Hello,

We integrate packing lines for small mail-order and food packers. We need an enclosed automatic cell that folds flat die-cut blanks into open trays. Each cell goes to one customer's hall, where somebody now folds by hand. We expect to take 60 a year and can pay up to EUR 45,000 each, ex works.

The trays are E-flute board, 1.5 mm thick, with rolled-over side walls. They are 300 mm long, 50 mm high and 300 to 380 mm wide. A blank weighs up to 0.3 kg. We need 10 trays a minute and at least 200 blanks of the usual 0.1 kg at one filling. The heaviest stack is 40 kg. One operator should change the width within 30 minutes, using hand tools.

The space is 3.2 m along the line, 2.0 m deep and 2.4 m high. The operator works at the front. Trays leave at the left end onto our belt, whose top is 350 mm above the floor. The cell may weigh 1,000 kg at most. Halls are rearranged, so staff must be able to move it without a truck and set it level where the floor falls 10 mm across it.

Each site has 230 V single phase for 2.5 kW, and air at 6 bar from a small line that gives 200 litres a minute of free air. Halls are at 5 to 35 °C and full of paper dust.

Nobody may reach a moving tool: use the distances of ISO 13857, and make the safety stop category 3.

We assume the usual shop of a packaging-machine builder: machining, sheet metal, welding, painting and assembly, with outside suppliers for castings, mouldings, extrusions, gears, heat treatment and plating.

Regards

# The design

**What the tray and the hall demand**

- The widest blank is 400 x 592 mm: 380 + 4 x 50 + 12.
- Ten trays a minute leave 6 s for each.
- The lift carries 40 kg, and the pick head 0.3 kg.
- At this price, only moves that need several stops or a long fast stroke get a servo. Width is set by hand.

**Getting two stations into 2 m of depth**

1. *Magazine and former stand side by side.* The feeder plate is 1,380 mm deep with its loading shelf, and the former plate 960 mm. One behind the other they need 2,340 mm, which is too deep. Side by side they fit a body of 1,800 x 1,750 mm. The magazine lies behind the front doors. The electrical cabinet fills the front left bay, with the former behind it. A second pair of doors at the rear opens on the former.

2. *The stack is lifted and picked from the top.* A gravity hopper saves a motor, but 40 kg presses on its lowest blank with 390 N. At a friction of 0.4 that drags with 157 N, while six 11 N cups hold 66 N. The lift holds the top of the stack at a photo-eye. From the lowered table to the eye is 405 mm, or 270 blanks.

**Carrying a blank 750 mm without losing it**

3. *Servo and toothed belt.* An air cylinder would have to stop about 10 kg at 1.5 m/s, or 11 J, at each end of every trip. The servo ramps instead. 3,000 rpm through 5:1 and a pulley of 150 mm a turn gives 1,500 mm/s. A move in 0.7 s needs 7.5 m/s², or 75 N; the belt gives 462 N. Motor and drive have the punch's rating.

4. *The fork's two arms pass beside the mandrel*, whose own cups grip the blank before the fork lets go. The blank is never loose.

**Raising four walls in one stroke**

5. *A punch drives the blank through a die.* Four driven flaps would need four more cylinders and valves. Here curved irons raise the end walls, and side guides and rollers raise the side walls. The punch stops at 16.5, 105, 135 and 265 mm, which a plain air cylinder cannot do, so it is an electric cylinder: 1,280 N continuous, 500 mm/s.

6. *One air cylinder turns both ear shafts.* Two cylinders could run out of step. One crank points down and the other up, so a single link turns the shafts in opposite senses. 483 N on a 40 mm crank gives 19 N m at mid-stroke and 14 N m at the ends.

7. *Pushers and ploughs close the side walls.* Four pushers of 188 N break the roll-over creases over the mandrel's rim. With the mandrel raised, they lay the panels inward and two ploughs of 483 N tuck them down. The punch then seats them. Four cups in the bed hold the tray as the mandrel leaves.

8. *A rodless cylinder ejects.* A rod cylinder of 400 mm stroke needs more than 400 mm behind the paddle at x = 150 mm. The stack starts at 550 mm.

**Eighty millimetres of width, by hand**

9. Each side moves 40 mm. A handwheel with 2 mm pitch drives each width slide, which carries ledge, roller, pushers and plough together. Irons, mandrel halves, fork arms and magazine guides slide in slots or along shafts.

**Force needed and force available**

- Lift: 40 kg and 11 kg of moving parts need 500 N; the ball screw gives 1,000 N. The stack hangs 395 mm from the shafts. About 180 N m over bushes 150 mm apart on two shafts is 600 N a bush, rated 980 N.
- Pick head: under 5 kg, or 50 N, against about 227 N on the upstroke.
- Punch: about 11 kg, or 110 N; the rest of its 1,280 N is for folding.
- Ejector and gate: 295 N and 188 N for a tray of 0.3 kg.
- Ears, pushers and ploughs: crease resistance varies with the board, so these are to be tested on the customer's blanks.

**A base that welding will distort**

10. The base is 60 x 60 x 3 mm steel tube. Each station is built on its own 12 mm plate and drops onto a round and a diamond pin. The pads below are faced after welding, so they lie in one plane. Bosses under the guard are drilled through its sills, so they fit even where the base has pulled by 4 mm.

11. Four castors of 400 kg move the cell. Four M16 feet then lift it off them, by up to 14 mm.

**Keeping hands out**

12. The guard is slotted aluminium profile with 5 mm polycarbonate. Its four doors are locked until 2 s after a stop. Trays leave down a 35° chute in a fixed hood. Its mouth is 110 mm high and about 880 mm from the nearest tool; ISO 13857 asks for 850 mm behind a slot of up to 120 mm.

**Making 60 a year**

- No part pays for a mould or casting pattern at this volume, and the price aim settles it.
- Tubes, profiles and bars: sawn and drilled in jigs. Weldments are powder coated whole.
- Covers, sheet doors, trays, brackets: laser-cut, bent where needed, with clinch nuts where sheet is too thin to tap.
- The two station plates: 12 mm S235, laser-cut and zinc plated. Most plates and blocks on them: 6061, milled.
- Irons and rollers: C45, hard chromed, because board runs over them.
- Pushers, ploughs, end and side guides, gate and bed: stainless sheet.
- Bought: servos, drives, cylinders, valves, guideways, ball screw, bearings, safety devices, and a certified 70-litre receiver. When pushers and ploughs return together they draw about 1.34 litres of free air in 0.3 s, or 270 litres a minute, more than the line gives.

**Cables and hoses**

Most cables leave the cabinet through a 20-way entry plate into a tray under the deck, and rise through grommets. Valve terminals sit near their cylinders, so each needs one air tube and one multicore. The carriage has a drag chain of radius 55 mm and the mandrel one of 38 mm.

**Order of assembly**

1. Weld the base; fit castors, feet and air gear.
2. Build the former on its plate and lower it.
3. Build the feeder on its plate, lower it and tension the belt.
4. Lower the guard over both.
5. Fit the cabinet, then panes and covers, receiver and chute.
6. Fit loader, doors and console; test earthing, leaks and stops.

For service, the rear doors reach the former and the lower front doors the air gear.

**Check against the brief**

- Tray 300 x 50 mm, 300 to 380 mm wide: met; the chute is 400 mm wide.
- 10 a minute: to be tested. Planned moves add to 3.95 s in the former and 0.7 s of transfer. If each tray is ejected during the next transfer, that is nearly 13 a minute.
- 200 blanks: met, 270 by height, or 27 kg at 0.1 kg each. Stack of 40 kg and blank of 0.3 kg: met, but blanks that heavy reach 40 kg at 133.
- Width change in 30 minutes: missed in 2.0 m of depth, because the rear handwheel is reached only through the rear doors. Where they can open, to be tested.
- Space: met with the doors shut, missed in depth with either pair of doors open. 2.82 m over hood and hose elbows, 1.80 m deep with doors shut, 2.14 m to the lamp with feet fully down. The rear doors need about 0.43 m more behind to open, or 2.23 m in all against 2.0 m; the front doors need as much in front, where the operator must have room anyway. Question to the buyer: can each hall keep that depth free, with room to stand, or must we find another way in to the former?
- 1,000 kg: estimated at 700 kg, perhaps 800 kg; to be weighed.
- Moving by hand: to be tested. Four castors carry 1,600 kg on an even floor. On a bad floor two may take nearly all of 800 kg, or 400 kg each, which is their rating; castors of 300 kg would be a third over theirs. Castors are usually chosen for three of four carrying, which is 333 kg each at the 1,000 kg allowed. If the cell weighs more than 800 kg, their maker must confirm the load on two for a moment. Floor fall of 10 mm: met, 14 mm.
- Belt at 350 mm: met; the chute ends at about 427 mm, or 441 mm with feet fully down, so trays drop 77 to 91 mm.
- 2.5 kW: met. Two 750 W servos, a 120 W lift and a 240 W supply make 1.86 kW before losses. In steady work punch and transfer give at most 640 W and 113 W, so 1.1 kW in all; the rest covers losses.
- Air: cylinders use about 8.5 litres a tray, or 85 litres a minute at 10 trays. Vacuum ejectors come on top, with 115 litres a minute left for all four; their use is to be worked out and to be tested.
- Dust and temperature: bearings are to be ordered sealed, and the cabinet fan is filtered; to be tested.
- ISO 13857 at the outlet: met. Behind the lower front doors: not shown. Only magnets hold them, and the lift's bare coupling turns 1.35 m behind an opening 280 mm high; it still needs a cover. Category 3: two channels cut power and air, but a single brake or valve holds up each raised tool. Whether that protects a hand below must be worked out, or a second brake added; to be validated.
- Price: not costed; parts and labour must still be priced against the EUR 45,000. Ten two-position air cylinders, hand-set width and tool-free processes serve it.

Trade-offs I accept:

- Refilling stops the cell.
- Another tray length or height needs other tooling.
- Half the punch's 1,280 N, spread along a 306 mm ledge, bends it by about 0.2 mm.
- A hard pull on a locked door may spring its lower corner by about 10 mm. ISO 13857 asks for 120 mm behind a slot of up to 20 mm; the nearest driven tool is over 300 mm away.
- The mandrel's line mast passes the bridge with only 5 mm to spare.

**Open points**

These hold up the release of the model that follows:

- A way in to the former, for jams and width changes, that fits the halls' depth. It waits for the buyer's answer. The model still lacks such a way in.
- A fixed cover round the lift's coupling, behind the lower front doors. The model still lacks it.

design.py (build123d, millimetres) builds the pieces and their assembly, and ends with product, the parts list, where each made piece names the folder of its shop programs. Its other words: bodies: what moves as one, the first standing still; joins: how the copies of a body hold; joints: a tree, each at 0 in the pose drawn; stops: copies that meet at the end of a range; loops: pins that close a linkage; couples: gears, screws, belts and cables; cables: drawn only; order: each copy with the way it comes from, and how far; show: about six seconds of the product at work; slings: cloth or cord fast to two bodies; bends: pressed aside as the other moves; carries: the load of its use; yearly: how many are made in a year; spec: the ratings, loads, sizes and flows of such a product; drives: what moves each axis; tools: tool points with their payload. Part 1 of 7:

FILE: design.py
"""Enclosed box-folding cell: stack lift, servo transfer and punch; air-driven folding irons, pushers, ploughs, gate and ejector."""
import math
from contextlib import contextmanager
from itertools import product as combinations
from typing import NamedTuple

from build123d import *


UP, DOWN, RIGHT, LEFT, REAR, FRONT = (0, 0, 1), (0, 0, -1), (1, 0, 0), (-1, 0, 0), (0, 1, 0), (0, -1, 0)

# ---------------------------------------------------------------- base
WIDTH, DEPTH = 1800, 1750
FLOOR_GAP, DECK_Z, DECK_T = 120, 535, 2
TUBE, TUBE_WALL, TUBE_R = 60, 3, 5
CORNER_PAD, PAD, PAD_T = 185, 60, 15
FRAME_Z0, FRAME_Z1 = FLOOR_GAP + PAD_T, DECK_Z - DECK_T
LEG_X, LEG_Y = (WIDTH - TUBE) / 2, (DEPTH - TUBE) / 2
LONG_SPAN, SHORT_SPAN = WIDTH - 2 * TUBE, DEPTH - 2 * TUBE
OPENING_H, OPENING_Z = FRAME_Z1 - FRAME_Z0 - 2 * TUBE, (FRAME_Z0 + FRAME_Z1) / 2
MULLION_X = -223
SERVICE_SPAN = MULLION_X - TUBE / 2 + LONG_SPAN / 2
COVER_T, COVER_GAP, COVER_SCREW = 2, 2, 22
TAB, TAB_T = 36, 6
BOSS_D, BOSS_L, BOSS_PLAY = 20, 14, 4  # under the sills and the cabinet; the welded base may stray by the play
LOW_DOOR_GAP, LOW_DOOR_DEPTH, LOW_DOOR_PIVOT = 3, 20, 9
LOW_BAY_X0, LOW_BAY_X1 = MULLION_X + TUBE / 2, LONG_SPAN / 2
LOW_DOOR_W, LOW_DOOR_H = (LOW_BAY_X1 - LOW_BAY_X0 - 3 * LOW_DOOR_GAP) / 2, OPENING_H - 2 * LOW_DOOR_GAP
LOW_PULL_W, LOW_PULL_H, LOW_PULL_FROM_EDGE = 52, 176, 78
LOW_CATCH_FROM_MIDDLE = 170
SHEET_T = 1.5
CASTOR_INSET, CASTOR_WHEEL, CASTOR_TRAIL, CASTOR_STEM = 130, 100, 35, 32
FOOT_PAD, FOOT_RAISED = 100, 58
CABLE_TRAY_W, CABLE_TRAY_H = 440, 40
AIR_PANEL_W, AIR_PANEL_H, AIR_PANEL_T, AIR_PANEL_Y = 560, 250, 3, -560

# ---------------------------------------------------------------- air receiver
TANK_D, TANK_SHELL, TANK_HEAD, TANK_WALL = 356, 660, 75, 3
TANK_X, TANK_Y, TANK_Z = 1130, -400, 352
TANK_SEAM_SPAN, TANK_SEAM_W, TANK_SEAM_H = 636, 10, 1.5
TANK_PORT_PITCH, TANK_PORT_DIP, TANK_BOSS = 125, 3, 12
TANK_FOOT_SPAN, TANK_FOOT_W, TANK_FOOT_H, TANK_FOOT_T = 460, 50, 300, 6
TANK_BOLT_YS = [TANK_Y + side * TANK_FOOT_SPAN / 2 - TANK_FOOT_W / 2 for side in (-1, 1)]
TANK_BOLT_ZS = (238, 428, 460)
TANK_POST_T, TANK_INLET_Z = 12, -65

# ---------------------------------------------------------------- guard: profile 45 x 45, slot 10
PROFILE, SLOT_W, SLOT_LIP, SLOT_DEEP, SLOT_ROOM, CORE_D = 45, 10.2, 4.5, 13.5, 20.5, 8.5
POST_H, CAP_T = 1340, 3
POST_X, POST_Y = (WIDTH - PROFILE) / 2, (DEPTH - PROFILE) / 2
SILL_Z, TOP_RAIL_Z = DECK_Z + PROFILE / 2, 1850.5
LONG_RAIL, SHORT_RAIL = WIDTH - 2 * PROFILE, DEPTH - 2 * PROFILE
BAY_H, BAY_Z = TOP_RAIL_Z - SILL_Z - PROFILE, (TOP_RAIL_Z + SILL_Z) / 2
DOOR_POST_X, DOOR_POST_H = -70.5, BAY_H + PROFILE
LEFT_POST_Y = -280
DOOR_BAY_X0, DOOR_BAY_X1 = DOOR_POST_X + PROFILE / 2, LONG_RAIL / 2
DOOR_BAY_W, DOOR_BAY_X = DOOR_BAY_X1 - DOOR_BAY_X0, (DOOR_BAY_X0 + DOOR_BAY_X1) / 2
SIDE_BAY, ROOF_BAY, REAR_BAY = (SHORT_RAIL - PROFILE) / 2, (LONG_RAIL - PROFILE) / 2, LONG_RAIL - DOOR_BAY_W - PROFILE
CONSOLE_BAY, OUTLET_BAY = SIDE_BAY + LEFT_POST_Y, SIDE_BAY - LEFT_POST_Y
PANE_T, PANE_GAP, PANE_SCREW, PANE_END_SCREW, PANE_PITCH, PANE_BLOCK = 5, 2, 20, 115, 377, 25
PANE_INSET = (PROFILE - PANE_BLOCK) / 2
SILL_SCREWS, DOOR_SILL_SCREWS = (-780, -240, 240, 780), (-300, 0, 300)
STRIP_W, STRIP_T = 13, 0.8
LEAF_W, LEAF_H, LEAF_GAP = 448, 1240, 2
STILE_W, STILE_T, STILE_WALL, STILE_PORT, GROOVE_DEEP = 40, 20, 2.5, 16, 8
HINGE_SPAN, HINGE_H, HINGE_W, HINGE_T, HINGE_HOLE_X, HINGE_HOLE_Z = 702, 62, 39, 6, 23.5, 19.5
PULL_W, PULL_H, PULL_X, PULL_RIM = 56, 138, 360, 5
DOOR_STOP_W, DOOR_STOP_T, DOOR_STOP_PITCH, DOOR_BUFFER_D, STRIKE_T, STRIKE_Z = 84, 6, 60, 20, 3, LEAF_H / 2 - 30
INTERLOCK_X, INTERLOCK_GAP = DOOR_BAY_W / 2 - LEAF_GAP - LEAF_W / 2, 6  # from the middle of the bay; the buffers stop a slam within the gap
RELEASE_D, RELEASE_INSET = 14, 22  # a triangular key frees each lock through the roof
LAMP_X, LAMP_D, LAMP_H = -470, 62, 251
CONSOLE_W, CONSOLE_H, CONSOLE_DEPTH, CONSOLE_Z = 340, 280, 90, 1400
OUTLET_W, OUTLET_Z0, OUTLET_Z1 = 410, 783, 960
REAR_STOP_X, BUTTON_D = -640, 22

# ---------------------------------------------------------------- electrical cabinet
CABINET_X, CABINET_W, CABINET_H, CABINET_FACE_Y = -474, 748, 1280, -855
CABINET_DEPTH = 250
CABINET_DOOR_X, CABINET_DOOR_W, CABINET_DOOR_H, CABINET_DOOR_DEPTH, CABINET_DOOR_PROUD = -479, 724, 1124, 19, 22
CABINET_Z = DECK_Z + CABINET_H / 2
CABINET_HINGE_SPAN, CABINET_HINGE_D, CABINET_HINGE_H = 636, 12, 45
LOCK_X, LOCK_SPAN, LOCK_D, LATCH_W, LATCH_H = -177, 610, 32, 30, 114
CABINET_LAP = 28  # door over the opening's edge
SEAL_H, SEAL_BULB, SEAL_WALL = 23, 6, 1.5
BACKPLATE_W, BACKPLATE_H, BACKPLATE_T, BACKPLATE_STAND = 660, 1040, 2, 20
DIN_ROWS, DIN_X, DIN_LENGTH, DUCT_ROWS, DUCT_LENGTH = (410, 180, -90, -390), -20, 540, (295, 65, -260), 600
MAIN_SWITCH_X, MAIN_SHAFT_HEIGHT = -240, 30  # on the backplate
MAINS_TERMINALS_X, FIELD_TERMINALS_X = -236, 12  # on the backplate
ENTRY_X, ENTRY_Y, ENTRY_PITCH, ENTRY_COUNT = -420, -720, 21, 20
FAN_D, FAN_PITCH, FAN_ZS = 116, 105, (720, 1630)

# ---------------------------------------------------------------- the work: a roll-over tray of E-flute board
# Widths of 300 to 380 are set at the slides, irons, mandrel halves, fork arms and magazine guides; length and height are those of the tooling.
BOX_L, BOX_W, BOX_H, BOARD_T, BOARD_GAP = 300, 300, 50, 1.5, 0.2
BLANK_X, BLANK_Y, STACK_H = BOX_L + 2 * BOX_H, BOX_W + 4 * BOX_H + 12, 90

# ---------------------------------------------------------------- axes
LIFT_STROKE, TRANSFER_STROKE, PICK_STROKE, PUNCH_STROKE = 410, 750, 100, 265
FOLD_ANGLE, PUSH_STROKE, PLOUGH_STROKE, EJECT_STROKE, WIDTH_STROKE, LOADER_STROKE = 90, 75, 100, 400, 40, 500
PUNCH_EARS, PUNCH_CLEAR = 105, 135  # where the punch waits while the ears are turned, and while the panels are rolled over
LINE_Y, MAGAZINE_X = 80, 330
FORMER_X = MAGAZINE_X - TRANSFER_STROKE
CUP_Z, BED_Z = 1130, 880
CUP_PRESS = 5  # how far the top blank presses the bellows and sprung stems of the cups
PUNCH_TAKE = BED_Z + BOARD_T + PUNCH_STROKE - CUP_Z  # where the mandrel takes the blank from the fork
STATION_T, STATION_PAD_X, STATION_PAD_T, DOWEL_OFFSET, DOWEL_DEEP = 12, 250, 17, 18, 12
CROSS_XS = [x + side * STATION_PAD_X for x in (FORMER_X, MAGAZINE_X) for side in (-1, 1)]

# ---------------------------------------------------------------- feeder: x and y from the middle of the stack, z from the floor
FEEDER_Z = FRAME_Z1 + STATION_PAD_T + STATION_T
FEEDER_W, FEEDER_Y0, FEEDER_Y1, FEEDER_PAD_YS = 600, -330, 490, (-290, 460, -860)
SHELF_W, SHELF_Y, SKID_X, SKID_T, SKID_H, SKID_END_Y, SKID_SCREW_YS = 260, -890, 110, 15, 70, -260, (-850, -575, -300)
LOADER_T, LOADER_L, LOADER_WING_XS, LOADER_RUNNER_X, LOADER_LOCK_X, LOADER_GRIP_X = 10, 165, (25, 65), 64, 118, 150
LOADER_RAIL_L, LOADER_RAIL_Y = 640, -560
GUIDE_H, GUIDE_W, GUIDE_FACE, GUIDE_LEAD, GUIDE_DEPTH, GUIDE_REAR_X, GUIDE_SETTING = 495, 50, 16, 10, 25, 115, 40
GUIDE_FOOT_T, GUIDE_CLAMP_XS, GUIDE_SCREW_X, GUIDE_SCREW_PITCH = 15, (-34, -12), 14, 24
SEPARATOR_T, SEPARATOR_H, SEPARATOR_REACH = 0.3, 35, 1.5
GUIDE_MOUTH, GUIDE_MOUTH_SLOPE = 4, 30  # leads a stripped blank back onto the stack
LOADER_GUIDE_H = GUIDE_H + SEPARATOR_H + 22  # the front guide has no leaf, and runs on past the others' leaves
LIFT_Y, LIFT_SHAFT_X, LIFT_SHAFT_D, LIFT_HEAD_T = 395, 90, 25, 20
LIFT_RAISED = LIFT_STROKE - STACK_H - 2 * CUP_PRESS  # the empty table ends 5 above the stack eye, so the last blank is picked too
BUFFER_L, LIFT_OVERRUN = 10, 5  # the end switches trip at the ends of the stroke, this far before the buffers
LIFT_PLATE_W, LIFT_PLATE_H, LIFT_PLATE_T, LIFT_PLATE_Z = 260, 225.5, 12, FEEDER_Z + BUFFER_L + LIFT_OVERRUN + LIFT_RAISED
LIFT_BUSH_SEAT, LIFT_BUSH_ZS = 26, (38, 188)
LIFT_FACE_Y = LIFT_Y - LIFT_BUSH_SEAT - LIFT_PLATE_T
LIFT_TABLE_W, LIFT_TABLE_L, LIFT_TABLE_T, LIFT_NECK_W = 300, 480, 10, 140
RIB_X, RIB_T, RIB_H, RIB_TIP_H, RIB_TIP_Y, RIB_SCREW_YS, RIB_SCREW_ZS = 40, 15, 43, 24, -150, (-100, 100, 300), (10, 32)
NUT_BLOCK_W, NUT_BLOCK_L, NUT_BLOCK_H, NUT_BLOCK_Z = 70, 56, 40, 78
BALL_SCREW_D, BALL_SCREW_LEAD, BALL_NUT_D, BALL_NUT_PCD = 20, 5, 36, 47
SPACER_D, SPACER_L, SPACER_PITCH, LIFT_MOTOR_PLATE, LIFT_MOTOR_PLATE_T = 16, 80, 96, 120, 10
SWITCH_W, SWITCH_T, SWITCH_NOSE, SWITCH_TAIL, SWITCH_GAP = 18, 10, 25.5, 11.5, 2
SWITCH_BLOCK_T = BUFFER_L + LIFT_OVERRUN - SWITCH_T / 2
LIFT_SWITCH_X, LIFT_SWITCH_Y, LIFT_BUFFER_X = -LIFT_PLATE_W / 2 - SWITCH_GAP - SWITCH_NOSE, 363, 60  # the carriage's edge passes the switch's nose
BEAM_H, BEAM_Y, BEAM_Z, BEAM_X0, BEAM_X1 = 90, 397.5, CUP_Z + 200, -620, 485
BEAM_FRONT, BEAM_BACK = BEAM_Y - PROFILE / 2, BEAM_Y + PROFILE / 2
COLUMN_H = BEAM_Z - BEAM_H / 2 - FEEDER_Z
JOINING_T, JOINING_DROP, JOINING_PITCH = 6, 70, 120
LIFT_HEAD_Z = BEAM_Z - PROFILE / 2 - JOINING_DROP - LIFT_HEAD_T / 2  # a joining plate ties it to the beam
RAIL_L, RAIL_PITCH, RAIL_H, GUIDEWAY_H, RUNNER_X = 1000, 60, 17.5, 30, 55
CARRIAGE_X, CARRIAGE_W, CARRIAGE_H, CARRIAGE_T = 300, 200, 140, 12
RAIL_X = CARRIAGE_X - TRANSFER_STROKE / 2
CARRIAGE_Y = BEAM_FRONT - GUIDEWAY_H
PULLEY_TEETH, BELT_PITCH, BELT_W, BELT_T, PULLEY_OD = 30, 5, 25, 1.7, 46.6  # HTD 5M
PULLEY_X, PULLEY_SPAN, PULLEY_Y, PULLEY_Z, PULLEY_PLATE_W, PULLEY_PLATE_T = 450, 1030, 395, 1415, 90, 10
BELT_Z = PULLEY_Z - PULLEY_OD / 2 - BELT_T
BELT_ARM_W, BELT_ARM_L, BELT_ARM_T = 60, 73, 10
SERVO_FLANGE, REDUCER_L, REDUCER_RATIO = 80, 100, 5
BUFFER_BLOCK_W, BUFFER_BLOCK_H, BUFFER_BLOCK_T = 40, 70, 50
BUFFER_X = RAIL_L / 2 + 3 + BUFFER_BLOCK_W / 2
DAMPER_OVERRUN, DAMPER_STROKE = 15, 12  # the carriage plate meets a shock absorber, and stops with its blocks still on the rails
ARM_T, ARM_SCREW_PITCH = 20, 36
FLAG_X, FLAG_Z, FLAG_W, FLAG_L, FLAG_H = 60, -52, 20, 25, 12
LIMIT_CLEAR, HOME_OFFSET = 5, 30  # at either working place the flag's edge is clear of its limit switch; it trips it 14 further on, before the shock absorber
LIMIT_OFFSET = (FLAG_W + SWITCH_W) / 2 + LIMIT_CLEAR
CHAIN_Y, CHAIN_W, CHAIN_H, CHAIN_R, CHAIN_Z, CHAIN_FIXED_X, CHAIN_ARM_X = 465, 50, 22, 55, 1378, 25, 55
CHAIN_TRAY_X0, CHAIN_TRAY_L, CHAIN_TRAY_T, CHAIN_ARM_T = -480, 520, 2, 4
FORK_T, FORK_Z, FORK_ARM_W, FORK_TIP_X, FORK_BACK_W, CUP_PITCH = 8, CUP_Z + 45, 40, -140, 70, 110
FORK_ARM_Y = (BOX_W + BOX_H) / 2  # the cups take the middle of the side walls, clear of the creases
PUMP_Y = 120

# ---------------------------------------------------------------- former: from the middle of the box's underside
FORMER_W, FORMER_L, FORMER_TOP, PEDESTAL_Y = 690, 960, -70, 390
PEDESTAL_H = BED_Z + FORMER_TOP - STATION_T - STATION_PAD_T - FRAME_Z1
SHAFT_X, SHAFT_Z, SHAFT_D, SHAFT_FLAT = BOX_L / 2 + 60, 160, 20, 0.5
PILLOW_Y, PILLOW_H, PILLOW_BOLTS = 445, 33.3, 95  # UCP204
STAND_W, STAND_T, STAND_H = 127, 30, SHAFT_Z - PILLOW_H - FORMER_TOP
IRON_R, IRON_T, IRON_HUB_R = SHAFT_X - BOX_L / 2 - BOARD_GAP, 20, 20
FINGER_T, FINGER_W, FINGER_REACH, FINGER_LEAN = 6, 16, 85, 18
END_GUIDE_T, END_GUIDE_Z, END_GUIDE_W, END_GUIDE_WALL, END_GUIDE_FLARE, END_GUIDE_FOOT = 4, BOX_H + 4, 240, 73, (10, 26), 50
END_POST_D, END_POST_X, END_POST_Y = 16, 183, 215
SIDE_GUIDE_T, SIDE_GUIDE_Y, SIDE_GUIDE_Z0, SIDE_GUIDE_Z1, SIDE_GUIDE_BEVEL, SIDE_GUIDE_LIP = 3, BOX_W / 2 + 8, 108, SHAFT_Z - 4, 15, 35
CRANK_R, CRANK_T, CRANK_Y = 40, 16, -468
CRANK_THROW = CRANK_R * math.sin(math.radians(FOLD_ANGLE / 2))
LINK_T, LINK_W, LINK_Y = 8, 26, CRANK_Y - CRANK_T - 1
FOLD_ROD_X, FOLD_CYLINDER_Z, FOLD_CYLINDER_Y = -50, SHAFT_Z - 60, LINK_Y - LINK_T - 8
BRIDGE_W, BRIDGE_L, BRIDGE_T, BRIDGE_Z, BRIDGE_POST_D, BRIDGE_POST_X, BRIDGE_POST_Y = 250, 960, 25, 400, 40, 100, 455
MANDREL_L, MANDREL_W = BOX_L - 2 * BOARD_T - 2 * BOARD_GAP, BOX_W - 6 * BOARD_T - 2 * BOARD_GAP  # each side has three plies: wall, ear and roll-over
MANDREL_H, MANDREL_WALL, MANDREL_FLOOR, MANDREL_LEAD, MANDREL_END_LEAD = BOX_H - 2, 8, 16, 8, 3
MANDREL_Z, MANDREL_VENT_W, MANDREL_VENT_YS, MANDREL_SCREW_X, MANDREL_SCREW_Y = BOARD_T + PUNCH_STROKE, 110, (70, 125), 120, 22
CARRIER_W, CARRIER_T, CARRIER_PUMP_X = 164, 20, 55
CARRIER_Z = MANDREL_Z + MANDREL_FLOOR
FLAT_CUP_D, FLAT_CUP_H, FLAT_CUP_STEM, MANDREL_CUP_X, MANDREL_CUP_Y, BED_CUP_X, BED_CUP_Y, BED_CUP_LIP = 40, 12, 18, 100, 108, 52, 108, 0.5
GUIDE_ROD_D, GUIDE_ROD_Y, GUIDE_ROD_L, GUIDE_ROD_SOCKET = 20, 65, 410, 5
TUBE_D, LEAD_D, LINE_XS, LINE_HEIGHT = 6, 3, (-3, 3.5), 7  # the mandrel's tube and lead, side by side over the face of their mast
MAST_X, MAST_Y, MAST_W, MAST_T, MAST_L, MAST_SCREW_PITCH, MAST_FOOT_PITCH, MAST_WAY_D = 62, 40, 35, 10, 425, 24, 20, 52
MAST_CLAMPS, TONGUE_L = (100, 235, 370), 20
MAST_TOP = CARRIER_Z + CARRIER_T + MAST_L
PUNCH_CHAIN_W, PUNCH_CHAIN_R, PUNCH_CHAIN_Z = 20, 38, MAST_TOP + 10
CHAIN_POST_Y, CHAIN_POST_TOP = MAST_Y + 2 * (PUNCH_CHAIN_R - LINE_HEIGHT), MAST_TOP - PUNCH_STROKE / 2
CHAIN_POST_L = CHAIN_POST_TOP - BRIDGE_Z - BRIDGE_T
CHAIN_POST_CLAMP = CHAIN_POST_L - 40
BED_T, BED_W, BED_X0, BED_X1, BED_SLOT_W, BED_SLOT_X = 4, 280, -355, 260, 36, -270
BED_RAIL_Y, BED_RAIL_T, BED_RAIL_L, BED_SCREW_XS = 70, 15, 540, (-290, -40, 210)
CUP_BRACKET_T, CUP_BRACKET_L, CUP_BRACKET_H, CUP_BRACKET_SCREW_X, BED_PUMP_X = 4, 140, 40, 22, 135
GATE_T, GATE_PRONG_YS, GATE_BAR_H, GATE_FLARE, GATE_Z, GATE_CYLINDER_X, GATE_BRACKET_T = 3, (88, 138), 26, (6, 16), -187, -177, 6
CHUTE_T, CHUTE_L, CHUTE_SLOPE, CHUTE_W, CHUTE_TAB = 2, 780, 35, 400, 36
HOOD_L, HOOD_SLOPE, HOOD_Z, HOOD_SKIRT = 770, 42, 160, 8  # its mouth is 110 high and 880 from the nearest tool: ISO 13857 asks for 850 behind a slot of 120
STAY_W, STAY_T, STAY_SLOPE, STAY_FOOT, STAY_TAB = 50, 4, 30, 80, 45
EJECTOR_X, EJECTOR_END, EJECTOR_H = 175, 110, 54
PADDLE_T, PADDLE_FACE_X, PADDLE_W, PADDLE_NECK_W, PADDLE_FLARE, PADDLE_FOOT = 4, BOX_L / 2 + BOARD_GAP, 240, 30, (6, 22), 66
SLIDE_W, SLIDE_Y0, SLIDE_Y1, SLIDE_T, SLIDE_TOP = BOX_L + 6, 235, 385, 12, 47
SLIDE_RAIL_X, SLIDE_RAIL_Y, SLIDE_RAIL_L, SLIDE_RUNNER_Y, RISER_T = 105, 345, 160, 310, 25
RISER_H = SLIDE_TOP - SLIDE_T - GUIDEWAY_H - FORMER_TOP
ROLLER_D, ROLLER_Z, ROLLER_ARM_T = 40, 25, 12
ROLLER_JOURNAL = 12.01  # m5, for a bearing 6001
ROLLER_Y, ROLLER_ARM_SCREW_YS = BOX_W / 2 + BOARD_GAP + ROLLER_D / 2, (250, 320)
LEDGE_Y, LEDGE_W, LEDGE_T, LEDGE_SCREW_YS = BED_W / 2 + 0.5, 60, 15, (163, 191)
PUSHER_T, PUSHER_X, PUSHER_FACE_Y, PUSHER_REACH, PUSHER_SKI, PUSHER_W, PUSHER_Z = 3, 105, 230, 55, 33, 60, 55
PLOUGH_SLOPE, PLOUGH_FACE_Y, PLOUGH_FACE_Z = 60, 300, 158
PLOUGH_T, PLOUGH_W, PLOUGH_WEB, PLOUGH_DROP, PLOUGH_STEP, PLOUGH_BLADE = 4, 120, 36, 35, 63, 35
PLOUGH_STAND_T, PLOUGH_STAND_FOOT, PLOUGH_STAND_SCREW_YS = 6, 85, (300, 335)
WIDTH_NUT_T, WIDTH_NUT_W, WIDTH_SCREW_D, WIDTH_JOURNAL, WIDTH_COLLAR, WIDTH_BLOCK_T, WIDTH_BLOCK_W = 25, 40, 16, 12, 8, 20, 56
BEARING_GRIP = 0.02  # interference of a ball bearing in its aluminium housing
WIDTH_NUT_Y = SLIDE_Y1 - 1 - WIDTH_NUT_T
WIDTH_BLOCK_Y = WIDTH_NUT_Y + WIDTH_NUT_T + WIDTH_STROKE + WIDTH_COLLAR
TERMINAL_X, TERMINAL_Y, TERMINAL_EARS = 255, 280, 116


class Guided(NamedTuple):
    """Catalogue sizes of a guided air cylinder."""
    bore: int
    stroke: int
    width: int
    thick: int
    plate: int
    gap: int
    rod: int
    guide_pitch: int
    hole_pitch: int
    screw: int


PUSH_CYLINDER = Guided(20, PUSH_STROKE, 83, 36, 10, 6, 10, 54, 28, 5)
PICK_CYLINDER = Guided(25, PICK_STROKE, 93, 42, 10, 6, 12, 64, 34, 6)
PLOUGH_CYLINDER = Guided(32, PLOUGH_STROKE, 112, 48, 12, 10, 16, 78, 42, 6)
GUIDED_DEAD_LENGTH = 37
PICK_X = CARRIAGE_X - ARM_T / 2 - PICK_CYLINDER.thick / 2

# ---------------------------------------------------------------- holes
PITCH = {3: 0.5, 4: 0.7, 5: 0.8, 6: 1, 8: 1.25, 10: 1.5, 12: 1.75, 14: 2, 16: 2}
TAP_DRILL = {3: 2.5, 4: 3.3, 5: 4.2, 6: 5, 8: 6.8, 10: 8.5, 12: 10.2, 14: 12, 16: 14}
CLEARANCE = {3: 3.4, 4: 4.5, 5: 5.5, 6: 6.6, 8: 9, 10: 11, 12: 13.5}
CAP_HEAD = {3: 5.5, 4: 7, 5: 8.5, 6: 10, 8: 13, 10: 16, 12: 18}
COUNTERBORE = {4: 8, 5: 10, 6: 11, 8: 15, 10: 18, 12: 20}
WELD_BUSH = {4: (7, 8), 5: (8, 10)}  # diameter, length
CLINCH = {4: (5.4, 7.9, 2), 6: (8.7, 11, 4)}  # shank, body, height
POST_EDGE = 1


class Bore(NamedTuple):
    """A hole: where it enters, which way and how deep it runs, and how it is finished."""
    kind: str
    d: float
    at: tuple
    along: tuple
    depth: float
    size: int = 0  # the screw that it takes
    sunk: float = 0  # depth of its counterbore
    cone: float = 0  # diameter of its countersink
    pilot: float = 0  # how far the drill runs on past the tap or the reamer
    pitch: float = 0


def about(half, middle=0):
    return middle - half, middle + half


def grid(xs, ys, zs):
    return list(combinations(*[v if isinstance(v, (tuple, list)) else [v] for v in (xs, ys, zs)]))


def row(count, pitch, middle=0):
    return [middle + (k - (count - 1) / 2) * pitch for k in range(count)]


def polar(radius, angle):
    return radius * math.cos(math.radians(angle)), radius * math.sin(math.radians(angle))


def plain(d, points, depth, along=DOWN):
    return [Bore("plain", d, p, along, depth) for p in points]


def reamed(d, points, depth, along=DOWN, blind=False):
    return [Bore("ream", d, p, along, depth, pilot=1 if blind else 0) for p in points]


def clear(size, points, depth, along=DOWN, sunk=0, cone=False):
    return [Bore("clear", CLEARANCE[size], p, along, depth, size, sunk, 2.24 * size if cone else 0) for p in points]


def tapped(size, points, depth, along=DOWN, blind=False, pitch=0):
    return [Bore("tap", size, p, along, depth, size, pilot=3 * PITCH[size] if blind else 0, pitch=pitch or PITCH[size]) for p in points]


def bushed(size, points, along=DOWN):
    """A tube's wall is too thin for this thread: it takes a weld-in bush."""
    return [Bore("bush", WELD_BUSH[size][0], p, along, TUBE_WALL, size) for p in points]


def bossed(size, points):
    """A tube takes a solid boss, which is tapped on the welded base."""
    return [Bore("boss", BOSS_D, p, DOWN, TUBE_WALL, size) for p in points]


def clinched(size, points, t):
    """A sheet is too thin for this thread: it takes a clinch nut on its far side."""
    return [Bore("clinch", CLINCH[size][0], p, DOWN, t, size) for p in points]


def dowelled(d, points, along=DOWN):
    """Blind, and tight on a dowel."""
    return reamed(d - 0.02, points, DOWEL_DEEP, along, blind=True)


def reverse(holes):
    """The same through holes, entered from their far side."""
    return [h._replace(at=tuple(Vector(h.at) + Vector(h.along) * h.depth), along=tuple(-Vector(h.along))) for h in holes]


def drill(holes):
    """Cuts holes in the part that is being built."""
    tools = []
    for h in holes:
        mouth = Plane(origin=h.at, z_dir=h.along)
        tools.append(Solid.make_cylinder(h.d / 2, h.depth, mouth))
        if h.pilot:
            tools.append(Solid.make_cylinder((TAP_DRILL[h.size] if h.size else h.d) / 2, h.pilot, mouth.offset(h.depth)))
        if h.sunk:
            tools.append(Solid.make_cylinder(COUNTERBORE[h.size] / 2, h.sunk, mouth))
        if h.cone:
            tools.append(Solid.make_cone(h.cone / 2, h.d / 2, (h.cone - h.d) / 2, mouth))
    if tools:
        add(tools, mode=Mode.SUBTRACT)


# ---------------------------------------------------------------- features that many pieces share
def at(x=0, y=0, z=0, up=UP, along=None):
    """A place: the piece's z axis points "up", and its x axis "along"."""
    return Location(Plane(origin=(x, y, z), z_dir=up, x_dir=along or (REAR if abs(tuple(up)[0]) > 0.99 else RIGHT)))


def block(xs, ys, zs, mode=Mode.ADD):
    with Locations((sum(xs) / 2, sum(ys) / 2, sum(zs) / 2)):
        Box(*[abs(b - a) for a, b in (xs, ys, zs)], mode=mode)


def boss(d, points, length, along=UP, mode=Mode.ADD):
    with Locations(*[Plane(origin=p, z_dir=along) for p in points]):
        Cylinder(d / 2, length, align=(Align.CENTER, Align.CENTER, Align.MIN), mode=mode)


def hexagon(flats, z0, z1, mode=Mode.ADD):
    with BuildSketch(Plane.XY.offset(z0)) as section:
        RegularPolygon(flats / 2, 6, major_radius=False)
    extrude(section.sketch, z1 - z0, mode=mode)


def outline(points, radius=0, plane=Plane.XY):
    """A polygon with rounded corners; a third number in a point is that corner's own radius."""
    flat = [p[:2] for p in points]
    turning = sum(a[0] * b[1] - b[0] * a[1] for a, b in zip(flat, flat[1:] + flat[:1]))
    with BuildSketch(plane) as sketch:
        Polygon(*(flat if turning > 0 else flat[::-1]), align=None)
        for p in points:
            if r := (p[2] if len(p) > 2 else radius):
                fillet(sketch.vertices().sort_by_distance((*p[:2], 0))[0], r)
    return sketch.sketch


def rectangle(xs, ys, radius=0, plane=Plane.XY):
    return outline([(xs[0], ys[0]), (xs[1], ys[0]), (xs[1], ys[1]), (xs[0], ys[1])], radius, plane)


def mirrored(points):
    """The right half of an outline, and its mirror image."""
    return points + [(-p[0], *p[1:]) for p in reversed(points)]


def spin(points, mode=Mode.ADD):
    """Revolves an outline of (radius, z) about z."""
    revolve(outline(points, plane=Plane.XZ), Axis.Z, mode=mode)


def bent(points, t, plane=Plane.XZ):
    """Section of a bent sheet: the points run along one face, the metal lies to their left, and the inside radius is t."""
    ways = [(Vector(b) - Vector(a)).normalized() for a, b in zip(points, points[1:])]
    near, far = [], []
    for p, a, b in zip(points, ways[:1] + ways, ways + ways[-1:]):
        mitre = Vector(-a.Y - b.Y, a.X + b.X) * (t / (1 + a.dot(b)))
        turn = round(a.cross(b).Z, 6)
        near.append((*p, 0 if not turn else 2 * t if turn > 0 else t))
        far.append((p[0] + mitre.X, p[1] + mitre.Y, 0 if not turn else t if turn > 0 else 2 * t))
    return outline(near + far[::-1], plane=plane)


def pan(width, height, depth, t):
    """A sheet with all four edges bent up."""
    for size, other, plane in ((width, height, Plane.XZ), (height, width, Plane.YZ)):
        section = bent([(-size / 2, depth), (-size / 2, 0), (size / 2, 0), (size / 2, depth)], t, plane)
        extrude(section, other / 2 - 2 * t, both=True)


def plate(shape, t, holes=(), windows=()):
    """A flat piece on z = 0."""
    with BuildPart() as part:
        extrude(shape, t)
        for window in windows:
            extrude(window, t, mode=Mode.SUBTRACT)
        drill(holes)
    return part.part


def bar(xs, ys, zs, holes):
    """A length of flat bar."""
    with BuildPart() as part:
        block(xs, ys, zs)
        drill(holes)
    return part.part


def length_of(section, length, holes=()):
    """A length of tube or profile along x."""
    with BuildPart() as part:
        extrude(Plane.YZ * section, length / 2, both=True)
        drill(holes)
    return part.part


def post(d, length, holes, edge=POST_EDGE):
    """A round bar on z = 0 with chamfered ends."""
    with BuildPart() as part:
        boss(d, [(0, 0, 0)], length)
        chamfer(part.edges().filter_by(GeomType.CIRCLE), edge)
        drill(holes)
    return part.part


def tapped_ends(size, length, depth):
    return tapped(size, [(0, 0, length)], depth, blind=True) + tapped(size, [(0, 0, 0)], depth, UP, blind=True)


# ================================================================ base: tubes lie along x, and their -y face looks outward
def tube_section():
    with BuildSketch() as section:
        RectangleRounded(TUBE, TUBE, TUBE_R)
        RectangleRounded(TUBE - 2 * TUBE_WALL, TUBE - 2 * TUBE_WALL, TUBE_R - TUBE_WALL, mode=Mode.SUBTRACT)
    return section.sketch


def sill_bosses(xs):
    return bossed(6, grid(xs, (PROFILE - TUBE) / 2, TUBE / 2))


VENT = plain(5, [(0, TUBE / 2, 0)], TUBE_WALL, FRONT)  # lets the air out in welding
LOW_PIVOT_XS = (LOW_BAY_X0 + LOW_DOOR_GAP + LOW_DOOR_PIVOT, LOW_BAY_X1 - LOW_DOOR_GAP - LOW_DOOR_PIVOT)
LOW_CATCH_XS = about(LOW_CATCH_FROM_MIDDLE, (LOW_BAY_X0 + LOW_BAY_X1) / 2)
CABINET_BOLTS = grid(CROSS_XS[:2], (-780, -650), 0)
FRONT_TOP_TUBE_HOLES = (VENT + sill_bosses([DOOR_BAY_X + x for x in DOOR_SILL_SCREWS])
                        + bushed(5, grid(LOW_PIVOT_XS, LOW_DOOR_PIVOT - TUBE / 2, -TUBE / 2), UP)
                        + bushed(4, grid([x for middle in LOW_CATCH_XS for x in about(17, middle)], 0, -TUBE / 2), UP))
FRONT_LOW_TUBE_HOLES = VENT + bushed(5, grid(LOW_PIVOT_XS, LOW_DOOR_PIVOT - TUBE / 2, TUBE / 2))
TOP_TUBE_HOLES = VENT + sill_bosses(SILL_SCREWS)
CABINET_CROSS_HOLES = VENT + bossed(8, [(y, 0, TUBE / 2) for _, y, _ in CABINET_BOLTS[:2]])


def make_leg():
    return length_of(tube_section(), FRAME_Z1 - FRAME_Z0, VENT)


def make_front_top_tube():
    return length_of(tube_section(), LONG_SPAN, FRONT_TOP_TUBE_HOLES)


def make_front_low_tube():
    return length_of(tube_section(), LONG_SPAN, FRONT_LOW_TUBE_HOLES)


def make_rear_top_tube():
    return length_of(tube_section(), LONG_SPAN, TOP_TUBE_HOLES)


def make_rear_low_tube():
    return length_of(tube_section(), LONG_SPAN, VENT)


def make_side_top_tube():
    return length_of(tube_section(), SHORT_SPAN, TOP_TUBE_HOLES)


def make_cross_tube():
    return length_of(tube_section(), SHORT_SPAN, VENT)


def make_cabinet_tube():
    return length_of(tube_section(), SHORT_SPAN, CABINET_CROSS_HOLES)


def make_mullion():
    return length_of(tube_section(), OPENING_H, VENT)


def make_pedestal():
    return length_of(tube_section(), PEDESTAL_H, VENT)


CORNER_PAD_HOLES = tapped(16, [(inset, inset, PAD_T) for inset in (TUBE / 2, CASTOR_INSET)], PAD_T)
STATION_PAD_HOLES = tapped(10, [(0, 0, STATION_PAD_T)], STATION_PAD_T) + dowelled(8, [(DOWEL_OFFSET, 0, STATION_PAD_T)])
FEEDER_PADS, FORMER_PADS = grid(about(STATION_PAD_X), FEEDER_PAD_YS, 0), grid(about(STATION_PAD_X), about(PEDESTAL_Y), 0)
COVER_TAB_HOLES = tapped(5, [(COVER_SCREW, COVER_SCREW, TAB_T)], TAB_T)
SILL_BOSS_HOLES, CABINET_BOSS_HOLES = [tapped(size, [(0, 0, BOSS_L)], BOSS_L) for size in (6, 8)]
TANK_POST_HOLES = tapped(8, grid([z - OPENING_Z for z in TANK_BOLT_ZS], 0, TANK_POST_T), TANK_POST_T)


def make_corner_pad():
    return plate(rectangle((0, CORNER_PAD), (0, CORNER_PAD), TUBE_R), PAD_T, CORNER_PAD_HOLES)


def make_station_pad():
    """Faced on the welded base, so that the pads of a station lie in one plane."""
    return bar(about(PAD / 2), about(PAD / 2), (0, STATION_PAD_T), STATION_PAD_HOLES)


def weld_boss(holes):
    """Welded in solid, level with the deck. Its hole is spotted through what will stand on it, so it fits however the base has pulled."""
    with BuildPart() as part:
        boss(BOSS_D, [(0, 0, 0)], BOSS_L)
        drill(holes)
    return part.part


def make_sill_boss():
    return weld_boss(SILL_BOSS_HOLES)


def make_cabinet_boss():
    return weld_boss(CABINET_BOSS_HOLES)


def make_cover_tab():
    return plate(outline([(0, 0), (TAB, 0), (TAB, TAB, 12), (0, TAB)]), TAB_T, COVER_TAB_HOLES)


def make_tank_post():
    return bar(about(OPENING_H / 2), about(TANK_FOOT_W / 2), (0, TANK_POST_T), TANK_POST_HOLES)


GROMMET_D, SMALL_GROMMET_D = 64, 22  # their holes
GROMMETS = {"front": (-795, -300), "rear": (-45, 465), "bridge": (-490, 640), "feeder": (430, 650), "servo": (780, 716),
            "front doors": (-45, -765), "rear doors": (150, 765)}
ENTRY_W, ENTRY_L = ENTRY_COUNT * ENTRY_PITCH + 8, 30
SILL_POINTS = ([(DOOR_BAY_X + x, -POST_Y) for x in DOOR_SILL_SCREWS] + [(x, POST_Y) for x in SILL_SCREWS]
               + [(x, y) for x in about(POST_X) for y in SILL_SCREWS])


def deck_half(side):
    holes = plain(BOSS_D + 2 * BOSS_PLAY, [(*p[:2], DECK_T) for p in SILL_POINTS + CABINET_BOLTS], DECK_T)
    holes += plain(GROMMET_D, [(x, y, DECK_T) for x, y in GROMMETS.values()], DECK_T)
    edge = side * WIDTH / 2
    with BuildPart() as part:
        extrude(outline([(0, -DEPTH / 2), (edge, -DEPTH / 2, TUBE_R), (edge, DEPTH / 2, TUBE_R), (0, DEPTH / 2)]), DECK_T)
        drill([h for h in holes if h.at[0] * side > 0])
        for x, y, _ in FORMER_PADS if side < 0 else FEEDER_PADS:  # pedestals and pads stand on the cross tubes
            extrude(rectangle(about(PAD / 2 + 4, x + (FORMER_X if side < 0 else MAGAZINE_X)), about(PAD / 2 + 4, y + LINE_Y), 4), DECK_T, mode=Mode.SUBTRACT)
        if side < 0:  # for the cabinet's cables
            extrude(rectangle(about(ENTRY_W / 2 + 5, ENTRY_X), about(ENTRY_L / 2 + 5, ENTRY_Y), 5), DECK_T, mode=Mode.SUBTRACT)
        else:  # for the lift motor
            extrude(rectangle(about(70, MAGAZINE_X), about(80, LINE_Y + LIFT_Y), 10), DECK_T, mode=Mode.SUBTRACT)
    return part.part


def make_left_deck():
    return deck_half(-1)


def make_right_deck():
    return deck_half(1)


def make_cable_tray():
    half = CABLE_TRAY_W / 2
    with BuildPart() as part:
        extrude(bent([(-half, CABLE_TRAY_H), (-half, 0), (half, 0), (half, CABLE_TRAY_H)], SHEET_T), SHORT_SPAN / 2, both=True)
    return part.part


AIR_UNIT_X, DUMP_VALVE_X, LOCKOUT_X, AIR_GEAR_Y, AIR_GEAR_PITCH = -190, 40, 200, -130, 100
EARTH_STUD = (-250, -40)
AIR_PANEL_HOLES = clinched(6, grid([x for unit in (AIR_UNIT_X, DUMP_VALVE_X, LOCKOUT_X) for x in about(AIR_GEAR_PITCH / 2, unit)], AIR_GEAR_Y, AIR_PANEL_T), AIR_PANEL_T)


def make_air_panel():
    with BuildPart() as part:
        extrude(bent([(-AIR_PANEL_H, 0), (0, 0), (0, 40)], AIR_PANEL_T, Plane.YZ), AIR_PANEL_W / 2, both=True)
        drill(AIR_PANEL_HOLES)
    return part.part


def cover_screws(span):
    return clear(5, grid(about(span / 2 - COVER_SCREW), about(OPENING_H / 2 - COVER_SCREW), COVER_T), COVER_T)


def cover(span, holes=()):
    shape = rectangle(about(span / 2 - COVER_GAP), about(OPENING_H / 2 - COVER_GAP), 2)
    return plate(shape, COVER_T, cover_screws(span) + list(holes))


MAINS_INLET_X, AIR_INLET_X, INLET_D = 560, -330, 20  # in the rear cover, as seen from behind
HOSE_ENTRIES = [(y, 215) for y in row(4, 100, TANK_Y - 38)] + [(32, TANK_Z + TANK_INLET_Z)]  # behind the receiver


def make_service_cover():
    return cover(SERVICE_SPAN)


def make_tank_cover():
    bolts = clear(8, grid(TANK_BOLT_YS, [z - OPENING_Z for z in TANK_BOLT_ZS], COVER_T), COVER_T)
    return cover(SHORT_SPAN, bolts + plain(SMALL_GROMMET_D, [(y, z - OPENING_Z, COVER_T) for y, z in HOSE_ENTRIES], COVER_T))


def make_left_cover():
    return cover(SHORT_SPAN, clear(8, grid(-LINE_Y, [z - OPENING_Z for z in TANK_BOLT_ZS[1:]], COVER_T), COVER_T))


def make_rear_cover():
    return cover(LONG_SPAN, plain(INLET_D + 0.5, grid((MAINS_INLET_X, AIR_INLET_X), 0, COVER_T), COVER_T))


LOW_PULL_X = LOW_DOOR_W / 2 - LOW_PULL_FROM_EDGE
LOW_DOOR_HOLES = [h for way in (FRONT, REAR) for h in plain(6.3, [(LOW_DOOR_PIVOT - LOW_DOOR_W / 2, -way[1] * LOW_DOOR_H / 2, LOW_DOOR_PIVOT)], SHEET_T, way)]


def make_lower_door():
    with BuildPart() as part:
        pan(LOW_DOOR_W, LOW_DOOR_H, LOW_DOOR_DEPTH, SHEET_T)
        extrude(rectangle(about(LOW_PULL_W / 2 - PULL_RIM, LOW_PULL_X), about(LOW_PULL_H / 2 - PULL_RIM), 1), SHEET_T, mode=Mode.SUBTRACT)
        drill(LOW_DOOR_HOLES)
    return part.part


# ================================================================ guard: profiles lie along x
def slot_outline():
    """One T-slot of the 45 series, open toward +y."""
    face = PROFILE / 2
    return mirrored([(SLOT_W / 2, face), (SLOT_W / 2, face - SLOT_LIP), (SLOT_ROOM / 2, face - SLOT_LIP), (SLOT_ROOM / 2, 13), (6.25, face - SLOT_DEEP)])


def profile_section(cells=1):
    """Profile 45 x 45 with one cell, 45 x 90 with two."""
    cores, end = row(cells, PROFILE), (cells - 1) * PROFILE / 2
    slot = outline(slot_outline())
    with BuildSketch() as section:
        RectangleRounded(PROFILE, cells * PROFILE, 3)
        with Locations(Pos(0, end), Pos(0, -end) * Rot(Z=180), *[Pos(0, y) * Rot(Z=turn) for y in cores for turn in (90, 270)]):
            add(slot, mode=Mode.SUBTRACT)
        with Locations(*[(0, y) for y in cores]):
            Circle(CORE_D / 2, mode=Mode.SUBTRACT)
        with GridLocations(33, 33 + 2 * end, 2, 2):
            RectangleRounded(7, 7, 1, mode=Mode.SUBTRACT)
        if cells == 2:
            RectangleRounded(20, 22, 4, mode=Mode.SUBTRACT)
            with GridLocations(32.5, 0, 2, 1):
                RectangleRounded(7, 18, 1, mode=Mode.SUBTRACT)
    return section.sketch


def core_taps(length, ends=(RIGHT, LEFT), zs=0):
    """M10 in the core, for the hidden joining screws."""
    return [h for way in ends for h in tapped(10, grid(-way[0] * length / 2, 0, zs), 26, way)]


def through_core(d, xs, along=DOWN):
    """A hole from the floor of one slot into the opposite slot."""
    core = PROFILE / 2 - SLOT_DEEP
    return plain(d, [(x, -along[1] * core, -along[2] * core) for x in xs], 2 * core, along)


def sill_screws(xs):
    return [h._replace(kind="clear", size=6) for h in through_core(CLEARANCE[6], xs)]


KEY_D, WIRE_D = 7, 10  # for the hexagon key of a joining screw, and for a cable's bush
LAMP_WIRE_X = LAMP_X + 16
RAIL_LEVELS = [z - DECK_Z - POST_H / 2 for z in (SILL_Z, TOP_RAIL_Z)]
CORNER_POST_HOLES = through_core(KEY_D, RAIL_LEVELS) + through_core(KEY_D, RAIL_LEVELS, FRONT)
DOOR_POST_HOLES = core_taps(DOOR_POST_H, [LEFT]) + through_core(KEY_D, [(PROFILE - DOOR_POST_H) / 2])
MID_POST_HOLES = core_taps(BAY_H)
WIRED_POST_HOLES = MID_POST_HOLES + through_core(WIRE_D, [CONSOLE_Z - BAY_Z], FRONT)
REAR_RAIL_HOLES = core_taps(LONG_RAIL) + through_core(KEY_D, [DOOR_POST_X]) + through_core(KEY_D, [0], FRONT)
FRONT_RAIL_HOLES = REAR_RAIL_HOLES + through_core(WIRE_D, [LAMP_WIRE_X])
REAR_SILL_HOLES = core_taps(LONG_RAIL) + through_core(KEY_D, [DOOR_POST_X]) + sill_screws(SILL_SCREWS)
SIDE_RAIL_HOLES = core_taps(SHORT_RAIL) + through_core(KEY_D, [0, -LEFT_POST_Y])
SIDE_SILL_HOLES = SIDE_RAIL_HOLES + sill_screws(SILL_SCREWS)
DOOR_SILL_HOLES = core_taps(DOOR_BAY_W) + sill_screws(DOOR_SILL_SCREWS)
ROOF_RAIL_HOLES = core_taps(SHORT_RAIL)


def make_corner_post():
    return length_of(profile_section(), POST_H, CORNER_POST_HOLES)


def make_door_post():
    return length_of(profile_section(), DOOR_POST_H, DOOR_POST_HOLES)


def make_mid_post():
    return length_of(profile_section(), BAY_H, MID_POST_HOLES)


def make_wired_post():
    return length_of(profile_section(), BAY_H, WIRED_POST_HOLES)


def make_front_rail():
    return length_of(profile_section(), LONG_RAIL, FRONT_RAIL_HOLES)


def make_rear_rail():
    return length_of(profile_section(), LONG_RAIL, REAR_RAIL_HOLES)


def make_rear_sill():
    return length_of(profile_section(), LONG_RAIL, REAR_SILL_HOLES)


def make_side_rail():
    return length_of(profile_section(), SHORT_RAIL, SIDE_RAIL_HOLES)


def make_side_sill():
    return length_of(profile_section(), SHORT_RAIL, SIDE_SILL_HOLES)

def make_door_sill():
    return length_of(profile_section(), DOOR_BAY_W, DOOR_SILL_HOLES)


def make_roof_rail():
    return length_of(profile_section(), SHORT_RAIL, ROOF_RAIL_HOLES)


def strip_section():
    """Cover strip for slot 10: its barbed legs spring in behind the lips."""
    leg, barb = SLOT_W / 2 - 0.05, 0.45
    return outline(mirrored([(STRIP_W / 2, STRIP_T), (STRIP_W / 2, 0), (leg, 0), (leg, -SLOT_LIP), (leg + barb, -SLOT_LIP - 0.1),
                             (leg - 0.3, -SLOT_LIP - 2), (leg - 0.9, -SLOT_LIP - 2), (leg - 0.9, -0.2)]))


HINGE_STRIP, POST_END_STRIP, DOOR_POST_END_STRIP = HINGE_SPAN - HINGE_H - 2, 286, 240


def make_post_strip():
    return length_of(strip_section(), POST_H)


def make_mid_post_strip():
    return length_of(strip_section(), BAY_H)


def make_long_strip():
    return length_of(strip_section(), LONG_RAIL - 1)


def make_side_strip():
    return length_of(strip_section(), SHORT_RAIL - 1)


def make_sill_strip():
    return length_of(strip_section(), DOOR_BAY_W - 1)


def make_hinge_strip():
    return length_of(strip_section(), HINGE_STRIP)


def make_end_strip():
    return length_of(strip_section(), POST_END_STRIP)


def make_short_strip():
    return length_of(strip_section(), DOOR_POST_END_STRIP)


def wall_screws(bay):
    points = grid(row(3, bay / 2 - PANE_END_SCREW), about(BAY_H / 2 - PANE_SCREW), PANE_T) + grid(about(bay / 2 - PANE_SCREW), row(4, PANE_PITCH), PANE_T)
    return [h._replace(d=6.5) for h in clear(5, points, PANE_T)]  # oversize, for the pane's growth in heat


def pane(width, height, holes, windows=()):
    return plate(rectangle(about(width / 2 - PANE_GAP), about(height / 2 - PANE_GAP), 2), PANE_T, holes, windows)


CABINET_BACK_Y = CABINET_FACE_Y + CABINET_DEPTH
BACKPLATE_Y = CABINET_BACK_Y - SHEET_T - BACKPLATE_STAND - BACKPLATE_T
MAIN_SHAFT_Y, MAIN_SHAFT_Z = BACKPLATE_Y - MAIN_SHAFT_HEIGHT, CABINET_Z + DIN_ROWS[0]
OUTLET_BAY_Y, CONSOLE_BAY_Y, REAR_BAY_X = (SHORT_RAIL - OUTLET_BAY) / 2, (CONSOLE_BAY - SHORT_RAIL) / 2, (REAR_BAY - LONG_RAIL) / 2
OUTLET_MIDDLE = OUTLET_BAY_Y - LINE_Y  # these three in their panes, as seen from outside
MAIN_HANDLE, REAR_STOP = (CONSOLE_BAY_Y - MAIN_SHAFT_Y, MAIN_SHAFT_Z - BAY_Z), (REAR_STOP_X - REAR_BAY_X, CONSOLE_Z - BAY_Z)
SIDE_PANE_HOLES, OUTLET_PANE_HOLES = wall_screws(SIDE_BAY), wall_screws(OUTLET_BAY)
REAR_PANE_HOLES = wall_screws(REAR_BAY) + plain(BUTTON_D + 0.3, [(*REAR_STOP, PANE_T)], PANE_T)
CONSOLE_PANE_HOLES = wall_screws(CONSOLE_BAY) + plain(BUTTON_D + 0.3, [(*MAIN_HANDLE, PANE_T)], PANE_T)
ROOF_PANE_HOLES = [h._replace(d=6.5) for h in clear(5, grid(about(ROOF_BAY / 2 - PANE_SCREW), row(3, 560), PANE_T)
                                                    + grid(about(330), about(SHORT_RAIL / 2 - PANE_SCREW), PANE_T), PANE_T)]
RELEASE_HOLES = plain(RELEASE_D, grid(about(INTERLOCK_X, DOOR_BAY_X - (ROOF_BAY + PROFILE) / 2), RELEASE_INSET - SHORT_RAIL / 2, PANE_T), PANE_T)


def make_side_pane():
    return pane(SIDE_BAY, BAY_H, SIDE_PANE_HOLES)


def make_rear_pane():
    return pane(REAR_BAY, BAY_H, REAR_PANE_HOLES)


def make_console_pane():
    return pane(CONSOLE_BAY, BAY_H, CONSOLE_PANE_HOLES)


def make_outlet_pane():
    outlet = rectangle(about(OUTLET_W / 2, OUTLET_MIDDLE), (OUTLET_Z0 - BAY_Z, OUTLET_Z1 - BAY_Z), 6)
    return pane(OUTLET_BAY, BAY_H, OUTLET_PANE_HOLES, [outlet])


def make_roof_pane():
    return pane(ROOF_BAY, SHORT_RAIL, ROOF_PANE_HOLES + RELEASE_HOLES)


def stile_section():
    """Door frame profile: outer edge at x = 0, a screw port, and the glazing groove."""
    inside = STILE_T - 2 * STILE_WALL
    with BuildSketch() as section:
        RectangleRounded(STILE_W, STILE_T, 1, align=(Align.MIN, Align.CENTER))
        for x0, x1 in ((STILE_WALL, STILE_PORT - 5), (STILE_PORT + 5, STILE_W - GROOVE_DEEP - STILE_WALL)):
            with Locations(((x0 + x1) / 2, 0)):
                RectangleRounded(x1 - x0, inside, 1, mode=Mode.SUBTRACT)
        with Locations((STILE_PORT, 0)):
            Circle(TAP_DRILL[6] / 2, mode=Mode.SUBTRACT)
        with Locations((STILE_W, 0)):
            Rectangle(2 * GROOVE_DEEP, PANE_T + 0.2, mode=Mode.SUBTRACT)
    return section.sketch


DOOR_RAIL_L = LEAF_W - 2 * STILE_W
STILE_SCREWS = clear(6, grid(about(LEAF_H / 2 - STILE_PORT), 0, 0), STILE_W, REAR, sunk=STILE_PORT - 5)
STILE_HINGE_HOLES = clear(6, grid([z for middle in about(HINGE_SPAN / 2) for z in about(HINGE_HOLE_Z, middle)], HINGE_HOLE_X - LEAF_GAP / 2, STILE_T / 2), STILE_T)
HINGE_STILE_HOLES = STILE_SCREWS + STILE_HINGE_HOLES
MEETING_STILE_HOLES = STILE_SCREWS + tapped(4, grid(about(STRIKE_Z), STILE_PORT, -STILE_T / 2), 8.5, UP)
INTERLOCK_PITCH = 60
DOOR_RAIL_HOLES = ([h for way in (RIGHT, LEFT) for h in tapped(6, [(-way[0] * DOOR_RAIL_L / 2, STILE_PORT, 0)], 24, way)]
                   + tapped(4, grid(about(INTERLOCK_PITCH / 2), STILE_PORT, -STILE_T / 2), 8.5, UP))
GLAZING_W, GLAZING_H = DOOR_RAIL_L + 2 * GROOVE_DEEP - 2, LEAF_H - 2 * STILE_W + 2 * GROOVE_DEEP - 2


def make_hinge_stile():
    return length_of(stile_section(), LEAF_H, HINGE_STILE_HOLES)


def make_meeting_stile():
    return length_of(stile_section(), LEAF_H, MEETING_STILE_HOLES)


def make_door_rail():
    return length_of(stile_section(), DOOR_RAIL_L, DOOR_RAIL_HOLES)


def make_door_pane():
    pull = rectangle(about(PULL_W / 2 - PULL_RIM, PULL_X - LEAF_W / 2), about(PULL_H / 2 - PULL_RIM), 4)
    return plate(rectangle(about(GLAZING_W / 2), about(GLAZING_H / 2), 2), PANE_T, windows=[pull])


DOOR_STOP_REACH = TOP_RAIL_Z - BAY_Z - STRIKE_Z
DOOR_BUFFERS = grid(about(DOOR_BAY_W / 2 - LEAF_GAP - LEAF_W + STILE_PORT), DOOR_STOP_REACH, 0)
DOOR_STOP_BOLTS = clear(6, grid(about(DOOR_STOP_PITCH / 2), 0, DOOR_STOP_T), DOOR_STOP_T)
DOOR_STOP_HOLES = DOOR_STOP_BOLTS + tapped(6, DOOR_BUFFERS, DOOR_STOP_T, UP)


def make_door_stop():
    """One on the sill and one on the top rail, behind the meeting stiles; it carries a buffer for each leaf."""
    return plate(rectangle(about(DOOR_STOP_W / 2), (-11, DOOR_STOP_REACH + DOOR_BUFFER_D / 2 + 2), 6), DOOR_STOP_T, DOOR_STOP_HOLES)


# ================================================================ cabinet and console
CABINET_INNER_W = CABINET_W - 2 * SHEET_T
CABINET_OPENING_W, CABINET_OPENING_H = CABINET_DOOR_W - 2 * CABINET_LAP, CABINET_DOOR_H - 2 * CABINET_LAP


def make_cabinet_shell():
    """Back and sides in one; x runs across, y up, z toward the door."""
    half, side = CABINET_W / 2, CABINET_DEPTH - SHEET_T
    with BuildPart() as part:
        extrude(bent([(-half, side), (-half, 0), (half, 0), (half, side)], SHEET_T), CABINET_H / 2, both=True)
        for z in FAN_ZS:  # fan and outlet filter
            drill(plain(FAN_D, [(half, z - CABINET_Z, CABINET_DEPTH / 2)], SHEET_T, LEFT))
            drill(clear(4, grid(half, about(FAN_PITCH / 2, z - CABINET_Z), about(FAN_PITCH / 2, CABINET_DEPTH / 2)), SHEET_T, LEFT))
        drill(plain(10, [(-half, MAIN_SHAFT_Z - CABINET_Z, CABINET_BACK_Y - MAIN_SHAFT_Y)], SHEET_T, RIGHT))  # shaft of the main switch
    return part.part


def cabinet_end():
    """Roof or floor, about the cabinet's middle, with y from its face."""
    half, back = CABINET_INNER_W / 2, CABINET_DEPTH - SHEET_T
    return outline([(-half, SHEET_T), (half, SHEET_T), (half, back, SHEET_T), (-half, back, SHEET_T)])


CABINET_END_T = 2
